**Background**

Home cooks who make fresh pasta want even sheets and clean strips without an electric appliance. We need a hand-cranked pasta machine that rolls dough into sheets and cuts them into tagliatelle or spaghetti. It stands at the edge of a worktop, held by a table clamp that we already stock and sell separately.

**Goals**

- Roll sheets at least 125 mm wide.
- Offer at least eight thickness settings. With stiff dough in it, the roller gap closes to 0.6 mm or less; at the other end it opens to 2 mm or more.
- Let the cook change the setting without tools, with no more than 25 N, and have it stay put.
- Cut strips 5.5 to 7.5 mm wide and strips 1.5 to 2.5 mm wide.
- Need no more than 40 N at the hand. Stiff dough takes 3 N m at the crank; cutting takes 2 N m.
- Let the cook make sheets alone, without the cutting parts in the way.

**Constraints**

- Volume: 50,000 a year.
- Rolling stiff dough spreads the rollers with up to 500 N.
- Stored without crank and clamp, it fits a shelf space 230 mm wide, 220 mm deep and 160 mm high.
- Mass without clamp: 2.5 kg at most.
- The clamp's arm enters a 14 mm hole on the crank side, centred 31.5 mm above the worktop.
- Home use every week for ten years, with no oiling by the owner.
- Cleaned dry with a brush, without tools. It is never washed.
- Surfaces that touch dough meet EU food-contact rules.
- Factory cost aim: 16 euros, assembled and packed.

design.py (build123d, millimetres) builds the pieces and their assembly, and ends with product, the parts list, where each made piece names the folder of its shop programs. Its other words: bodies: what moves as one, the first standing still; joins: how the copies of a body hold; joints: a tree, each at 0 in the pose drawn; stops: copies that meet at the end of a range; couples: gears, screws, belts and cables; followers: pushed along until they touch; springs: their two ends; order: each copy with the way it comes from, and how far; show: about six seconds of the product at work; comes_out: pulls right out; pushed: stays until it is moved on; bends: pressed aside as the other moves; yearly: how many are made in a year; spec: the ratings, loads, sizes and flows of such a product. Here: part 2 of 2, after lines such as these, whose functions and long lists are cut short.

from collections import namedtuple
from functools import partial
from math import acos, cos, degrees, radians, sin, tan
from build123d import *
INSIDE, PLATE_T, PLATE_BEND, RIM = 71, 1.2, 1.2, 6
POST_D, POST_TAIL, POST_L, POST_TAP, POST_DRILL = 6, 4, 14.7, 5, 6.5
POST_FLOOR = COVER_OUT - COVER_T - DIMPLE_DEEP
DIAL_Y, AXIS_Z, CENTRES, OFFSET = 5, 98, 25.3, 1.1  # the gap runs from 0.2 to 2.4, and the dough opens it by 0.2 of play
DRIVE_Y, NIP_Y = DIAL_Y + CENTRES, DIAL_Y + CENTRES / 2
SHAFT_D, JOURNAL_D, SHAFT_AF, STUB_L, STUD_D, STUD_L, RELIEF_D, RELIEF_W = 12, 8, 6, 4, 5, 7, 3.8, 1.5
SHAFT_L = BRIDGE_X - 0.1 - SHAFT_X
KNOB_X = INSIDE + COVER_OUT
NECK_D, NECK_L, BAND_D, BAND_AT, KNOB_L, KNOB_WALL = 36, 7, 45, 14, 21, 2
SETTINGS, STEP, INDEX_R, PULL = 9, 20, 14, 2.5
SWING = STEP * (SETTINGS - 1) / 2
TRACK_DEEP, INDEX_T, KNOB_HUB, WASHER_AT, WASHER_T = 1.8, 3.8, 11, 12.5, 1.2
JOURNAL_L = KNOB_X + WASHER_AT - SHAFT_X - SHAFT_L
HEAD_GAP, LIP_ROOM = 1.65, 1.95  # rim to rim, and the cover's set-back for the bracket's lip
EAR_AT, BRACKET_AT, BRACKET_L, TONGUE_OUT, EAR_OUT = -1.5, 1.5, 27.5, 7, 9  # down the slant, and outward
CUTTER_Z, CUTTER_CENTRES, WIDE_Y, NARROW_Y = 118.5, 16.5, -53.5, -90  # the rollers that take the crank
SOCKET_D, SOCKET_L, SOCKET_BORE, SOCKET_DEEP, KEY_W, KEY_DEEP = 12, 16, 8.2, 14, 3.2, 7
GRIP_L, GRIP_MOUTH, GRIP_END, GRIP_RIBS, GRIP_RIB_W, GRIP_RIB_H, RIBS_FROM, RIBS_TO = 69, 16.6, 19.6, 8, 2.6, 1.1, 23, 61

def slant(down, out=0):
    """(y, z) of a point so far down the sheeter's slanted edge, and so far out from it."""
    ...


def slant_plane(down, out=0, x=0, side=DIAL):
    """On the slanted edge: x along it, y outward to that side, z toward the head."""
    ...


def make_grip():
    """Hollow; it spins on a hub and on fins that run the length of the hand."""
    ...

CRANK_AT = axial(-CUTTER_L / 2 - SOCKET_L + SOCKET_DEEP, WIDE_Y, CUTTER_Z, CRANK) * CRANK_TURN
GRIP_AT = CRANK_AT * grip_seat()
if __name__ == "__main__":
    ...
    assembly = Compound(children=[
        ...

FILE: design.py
        GRIP_AT * make_grip(),  # Grip-1
    ])


def made(material, finish, *names, **more):
    return {name: {"folder": name.lower().replace(" ", "_"), "material": material, "finish": finish, **more} for name in names}


def copies(name, *numbers):
    return [f"{name}-{n}" for n in numbers]

def put(names, way=None, travel=20, **more):
    step = {"put": [names] if isinstance(names, str) else names, **more}
    return {**step, "from": way, "travel": travel} if way else step


def group(name, *steps):
    return {"group": name, "steps": list(steps)}


def hinge(name, on, moves, y, z, **more):
    return {"name": name, "type": "hinge", "on": on, "moves": moves, "at": [0, y, z], "axis": RIGHT, **more}


def cutter_pair(kind, socket, journal):
    """Socket and journal are pressed into the cutters, which are then meshed and given their combs."""
    first, second = copies(f"{kind} cutter", 1, 2)
    return group(f"{kind} pair", put(first), put(socket, LEFT), put(second, FRONT), put(journal, LEFT), put(copies(f"{kind} comb", 1, 2), BELOW))


def ties(*numbers):
    """The rods stand in the first plate, so that they pilot their tubes and the second plate."""
    return [put(copies("Tie rod", *numbers), LEFT), put(copies("Nut", *(n + 4 for n in numbers)), RIGHT), put(copies("Spacer tube", *numbers), LEFT, LONG)]


LEFT, RIGHT, FRONT, BACK, BELOW, ABOVE = [-1, 0, 0], [1, 0, 0], [0, -1, 0], [0, 1, 0], [0, 0, -1], [0, 0, 1]
UP_SLANT = list(-slant_plane(0).x_dir)
GRIP_WAY = list(Plane(GRIP_AT).z_dir)
STEEL, ALUMINIUM, SPRING_301 = "steel DC01", "aluminium 6061-T6", "stainless spring steel 301"
FRAME_STEEL = "structural steel S355"
LONG = 2 * INSIDE + 40

product = {
    "name": "Hand-crank pasta machine",
    "yearly": 50000,
    "pieces": {
        **made(STEEL, "black paint", "Base", "Crank side cover", "Dial side cover", "Crank head cover", "Gear head cover"),
        **made(STEEL, "black paint", "Guard", "Front guard", "Centre guard", "Rear guard"),  # food-contact paint
        **made(FRAME_STEEL, "chrome", "Crank side plate", "Dial side plate", "Crank end plate", "Gear end plate"),
        **made(STEEL, "chrome", "Bracket", "Cap"),
        **made(FRAME_STEEL, "zinc steel", "Bridge"),
        **made(STEEL, "zinc steel", "Foot plate"),
        **made(SPRING_301, "stainless steel", "Front scraper", "Rear scraper", flexible=True),
        **made("stainless steel 304", "stainless steel", "Wide comb", "Narrow comb", "Spacer tube"),
        **made(SPRING_301, "stainless steel", "Dial spring"),
        **made("acetal (POM)", "white plastic", "Scraper edge", flexible=True),
        **made(ALUMINIUM, "aluminium", "Drive roller", "Adjustable roller", "Wide cutter", "Narrow cutter"),
        **made("sintered steel", "steel", "Drive gear", "Roller gear", "Cutter gear"),  # soaked in food-grade oil
        **made("free-cutting steel 11SMnPb30", "nickel", "Eccentric shaft",
               threads=[{"male": True, "d": STUD_D, "pitch": 0.8, "from": [0, 0, SHAFT_L + JOURNAL_L + RELIEF_W], "to": [0, 0, SHAFT_L + JOURNAL_L + STUD_L]}]),
        **made("cold-heading steel C10C", "nickel", "Socket"),
        **made("cold-heading steel C10C", "zinc steel", "Locking pin", set=True),
        **made("cold-heading steel C10C", "zinc steel", "Cover post", set=True,
               threads=[{"male": False, "d": 3, "pitch": 0.5, "from": [0, 0, POST_FLOOR], "to": [0, 0, POST_FLOOR - POST_TAP]}]),
        **made("mild steel S235", "zinc steel", "Tie rod"),
        **made("mild steel S235", "nickel", "Clamp sleeve", set=True),
        **made("stainless steel 430", "stainless steel", "Crank", set=True),  # bright drawn rod, unplated
        **made("zinc", "chrome", "Knob"),
        **made("PP", "black plastic", "Grip"),
        **made("acetal (POM)", "white plastic", "Bush"),
        **made("rubber NBR", "black rubber", "Foot"),
        "Nut": {"bought": "ISO4032 M5"},
        "Clinch nut": {"bought": "CLINCH M4"},
        "Base screw": {"bought": "ISO7045 M4x8"},
        "Journal": {"bought": "ISO2338 8x20", "material": "stainless steel 303", "finish": "stainless steel"},
        "Cover screw": {"bought": "countersunk cross-recess screw ISO 7046 M3 x 6", "material": "steel", "finish": "blackened steel",
                        "threads": [{"male": True, "d": 3, "pitch": 0.5, "from": [0, 0, -1.8], "to": [0, 0, -6]}]},
        "Dial washer": {"bought": "large washer DIN 9021, 5.3 x 15 x 1.2", "material": "steel", "finish": "zinc steel"},
    },
    "bodies": {
        "frame": ["Base-1"],
        "drive roller": ["Drive roller-1", "Socket-1", "Drive gear-1"],
        "shaft": ["Eccentric shaft-1", "Dial washer-1", "Nut-9"],
        "adjustable roller": ["Adjustable roller-1", "Bush-2", "Roller gear-1"],
        "knob": ["Knob-1", "Cap-1"],
        "head": ["Crank end plate-1", "Gear end plate-1", "Crank head cover-1", "Gear head cover-1", "Front guard-1", "Centre guard-1", "Rear guard-1",
                 *copies("Wide comb", 1, 2), *copies("Narrow comb", 1, 2), *copies("Nut", 3, 4, 7, 8),
                 *[copy for name in ("Spacer tube", "Tie rod", "Cover post", "Cover screw") for copy in copies(name, 3, 4)]],
        "wide driver": ["Wide cutter-1", "Socket-2", "Cutter gear-1"],
        "wide follower": ["Wide cutter-2", "Journal-1", "Cutter gear-2"],
        "narrow driver": ["Narrow cutter-1", "Socket-3", "Cutter gear-3"],
        "narrow follower": ["Narrow cutter-2", "Journal-2", "Cutter gear-4"],
        "crank": ["Crank-1"],
        "grip": ["Grip-1"],
    },
    "joins": [
        ["Bracket-1", "Crank side plate-1", "weld"], ["Bracket-2", "Dial side plate-1", "weld"],  # two spot welds through the flange on the plate's face, before plating
        ["Locking pin-1", "Bridge-1", "stake"], ["Clamp sleeve-1", "Crank side plate-1", "stake"],
        *[[f"Cover post-{n}", f"{plate} plate-1", "stake"] for n, plate in enumerate(("Crank side", "Dial side", "Crank end", "Gear end"), 1)],
        ["Scraper edge-1", "Front scraper-1", "clamp"], ["Scraper edge-2", "Rear scraper-1", "clamp"],
        *[[inner, outer, "press"] for outer, inners in {
            "Crank side plate-1": ["Clinch nut-1", "Clinch nut-2", "Bush-1"], "Dial side plate-1": ["Clinch nut-3", "Clinch nut-4"],
            "Foot-1": ["Foot plate-1"], "Foot-2": ["Foot plate-1"], "Foot-3": ["Foot plate-2"], "Foot-4": ["Foot plate-2"],
            "Drive roller-1": ["Socket-1", "Drive gear-1"], "Adjustable roller-1": ["Bush-2", "Roller gear-1"],
            "Wide cutter-1": ["Socket-2", "Cutter gear-1"], "Wide cutter-2": ["Journal-1", "Cutter gear-2"],
            "Narrow cutter-1": ["Socket-3", "Cutter gear-3"], "Narrow cutter-2": ["Journal-2", "Cutter gear-4"],
            "Knob-1": ["Cap-1"]}.items() for inner in inners],
    ],

    "joints": [
        hinge("roll", "frame", "drive roller", DRIVE_Y, AXIS_Z),
        hinge("dial", "frame", "shaft", DIAL_Y, AXIS_Z, range=[-SWING, SWING], after={"pull": PULL}, holds_by=["Locking pin-1", "Knob-1"]),
        hinge("counter roll", "shaft", "adjustable roller", DIAL_Y, AXIS_Z + OFFSET),
        {"name": "pull", "type": "slide", "on": "shaft", "moves": "knob", "at": [KNOB_X, DIAL_Y, AXIS_Z], "axis": RIGHT, "range": [0, PULL]},
        # its weight seats the head; the tongues are snug in the curls, so the crank's force cocks and locks them before it can lift
        {"name": "lift head", "type": "slide", "on": "frame", "moves": "head", "at": [0, *slant(BRACKET_AT, HEAD_GAP)], "axis": UP_SLANT,
         "range": [0, 50], "comes_out": True},
        hinge("cut wide", "head", "wide driver", WIDE_Y, CUTTER_Z),
        hinge("follow wide", "head", "wide follower", WIDE_Y - CUTTER_CENTRES, CUTTER_Z),
        hinge("cut narrow", "head", "narrow driver", NARROW_Y, CUTTER_Z),
        hinge("follow narrow", "head", "narrow follower", NARROW_Y - CUTTER_CENTRES, CUTTER_Z),
        {"name": "unplug", "type": "slide", "on": "wide driver", "moves": "crank", "at": list(CRANK_AT.position), "axis": LEFT,
         "range": [0, SOCKET_DEEP + 5], "comes_out": True},
        {"name": "spin grip", "type": "hinge", "on": "crank", "moves": "grip", "at": list(GRIP_AT.position), "axis": GRIP_WAY},
    ],
    "stops": [
        {"joint": "dial", "at": -SWING, "between": ["Knob-1", "Locking pin-1"]},
        {"joint": "dial", "at": SWING, "between": ["Knob-1", "Locking pin-1"]},
        {"joint": "pull", "at": 0, "between": ["Knob-1", "Dial side cover-1"]},
        {"joint": "pull", "at": PULL, "between": ["Knob-1", "Dial washer-1"]},
        {"joint": "lift head", "at": 0, "between": ["Gear end plate-1", "Bracket-2"]},
        {"joint": "unplug", "at": 0, "between": ["Crank-1", "Socket-2"]},
    ],
    "couples": [
        {"follows": "follow wide", "drive": "cut wide", "ratio": -1, "between": ["Cutter gear-2", "Cutter gear-1"]},
        {"follows": "follow narrow", "drive": "cut narrow", "ratio": -1, "between": ["Cutter gear-4", "Cutter gear-3"]},
    ],
    "followers": [{"joint": "counter roll", "between": ["Roller gear-1", "Drive gear-1"], "pushed": True}],
    "bends": [["Scraper edge-1", "Adjustable roller-1"], ["Front scraper-1", "Adjustable roller-1"]],
    "springs": [{"copy": "Dial spring-1", "from": ["knob", [KNOB_X + KNOB_WALL, DIAL_Y, AXIS_Z]], "to": ["shaft", [KNOB_X + WASHER_AT, DIAL_Y, AXIS_Z]]}],
    "order": [
        put("Dial side plate-1"), put("Bracket-2", UP_SLANT, 40), put(copies("Clinch nut", 3, 4), ABOVE, 5), put("Cover post-2", RIGHT),
        group("drive roller", put("Drive roller-1"), put("Socket-1", LEFT)),
        group("adjustable roller", put("Adjustable roller-1"), put("Bush-2", LEFT)),
        put(["@drive roller"], LEFT), put(["@adjustable roller"], LEFT),
        put("Drive gear-1", RIGHT), put("Roller gear-1", RIGHT), put("Eccentric shaft-1", RIGHT, LONG),
        group("bridge", put("Bridge-1"), put("Locking pin-1", RIGHT)), put("@bridge", RIGHT, 40),
        *ties(1, 2), put(copies("Guard", 1, 2), LEFT, LONG),
        *[step for n, name in enumerate(("Front", "Rear"), 1) for step in (
            group(name, put(f"{name} scraper-1"), put(f"Scraper edge-{n}", LEFT, LONG)), put(f"@{name}", LEFT, LONG))],
        group("crank side", put("Crank side plate-1"), put("Bracket-1", UP_SLANT, 40), put(copies("Clinch nut", 1, 2), ABOVE, 5),
              put(["Cover post-1", "Clamp sleeve-1"], LEFT), put("Bush-1", RIGHT)),
        put("@crank side", LEFT, 30), put(copies("Nut", 1, 2), LEFT),
        put("Base-1", BELOW),
        *[step for n in (1, 2) for step in (
            group(f"feet {n}", put(f"Foot plate-{n}"), put(f"Foot-{2 * n - 1}", FRONT), put(f"Foot-{2 * n}", BACK)), put(f"@feet {n}", BELOW))],
        put(copies("Base screw", 1, 2, 3, 4), BELOW),
        put("Crank side cover-1", LEFT), put("Cover screw-1", LEFT),
        put("Dial side cover-1", RIGHT, 40), put("Cover screw-2", RIGHT),
        *[put(name, RIGHT, 25) for name in ("Knob-1", "Dial spring-1", "Dial washer-1", "Nut-9", "Cap-1")],
        group("head", put("Gear end plate-1"), put("Cover post-4", RIGHT),
              cutter_pair("Wide", "Socket-2", "Journal-1"), put("@Wide pair", LEFT),
              cutter_pair("Narrow", "Socket-3", "Journal-2"), put("@Narrow pair", LEFT),
              *[put(gear, RIGHT) for gear in copies("Cutter gear", 1, 2, 3, 4)],
              *ties(3, 4), put(["Front guard-1", "Centre guard-1", "Rear guard-1"], LEFT, LONG),
              group("crank end", put("Crank end plate-1"), put("Cover post-3", LEFT)), put("@crank end", LEFT, 30), put(copies("Nut", 3, 4), LEFT),
              put("Crank head cover-1", LEFT), put("Cover screw-3", LEFT), put("Gear head cover-1", RIGHT), put("Cover screw-4", RIGHT)),
        put("@head", UP_SLANT, 60),
        group("crank", put("Crank-1"), put("Grip-1", GRIP_WAY, GRIP_L)),
        put("@crank", LEFT, 30),
    ],
    "spec": {"grams": 2000, "work": [{"drive": "cut wide", "by": "hand", "out": "follow wide", "travel": 360, "newtons": 1000}],
             "loads": [{"joint": "roll", "newton_metres": 3}, {"joint": "cut wide", "newton_metres": 2}, {"joint": "cut narrow", "newton_metres": 2},
                       {"on": "Grip-1", "newtons": 40, "way": BELOW}]},
    "show": [
        {"move": {"pull": PULL}, "seconds": 0.4},
        {"move": {"dial": -SWING}, "seconds": 1},
        {"move": {"pull": 0}, "seconds": 0.4},
        {"move": {"cut wide": 1080}, "seconds": 4.2, "steady": True},
    ],
}
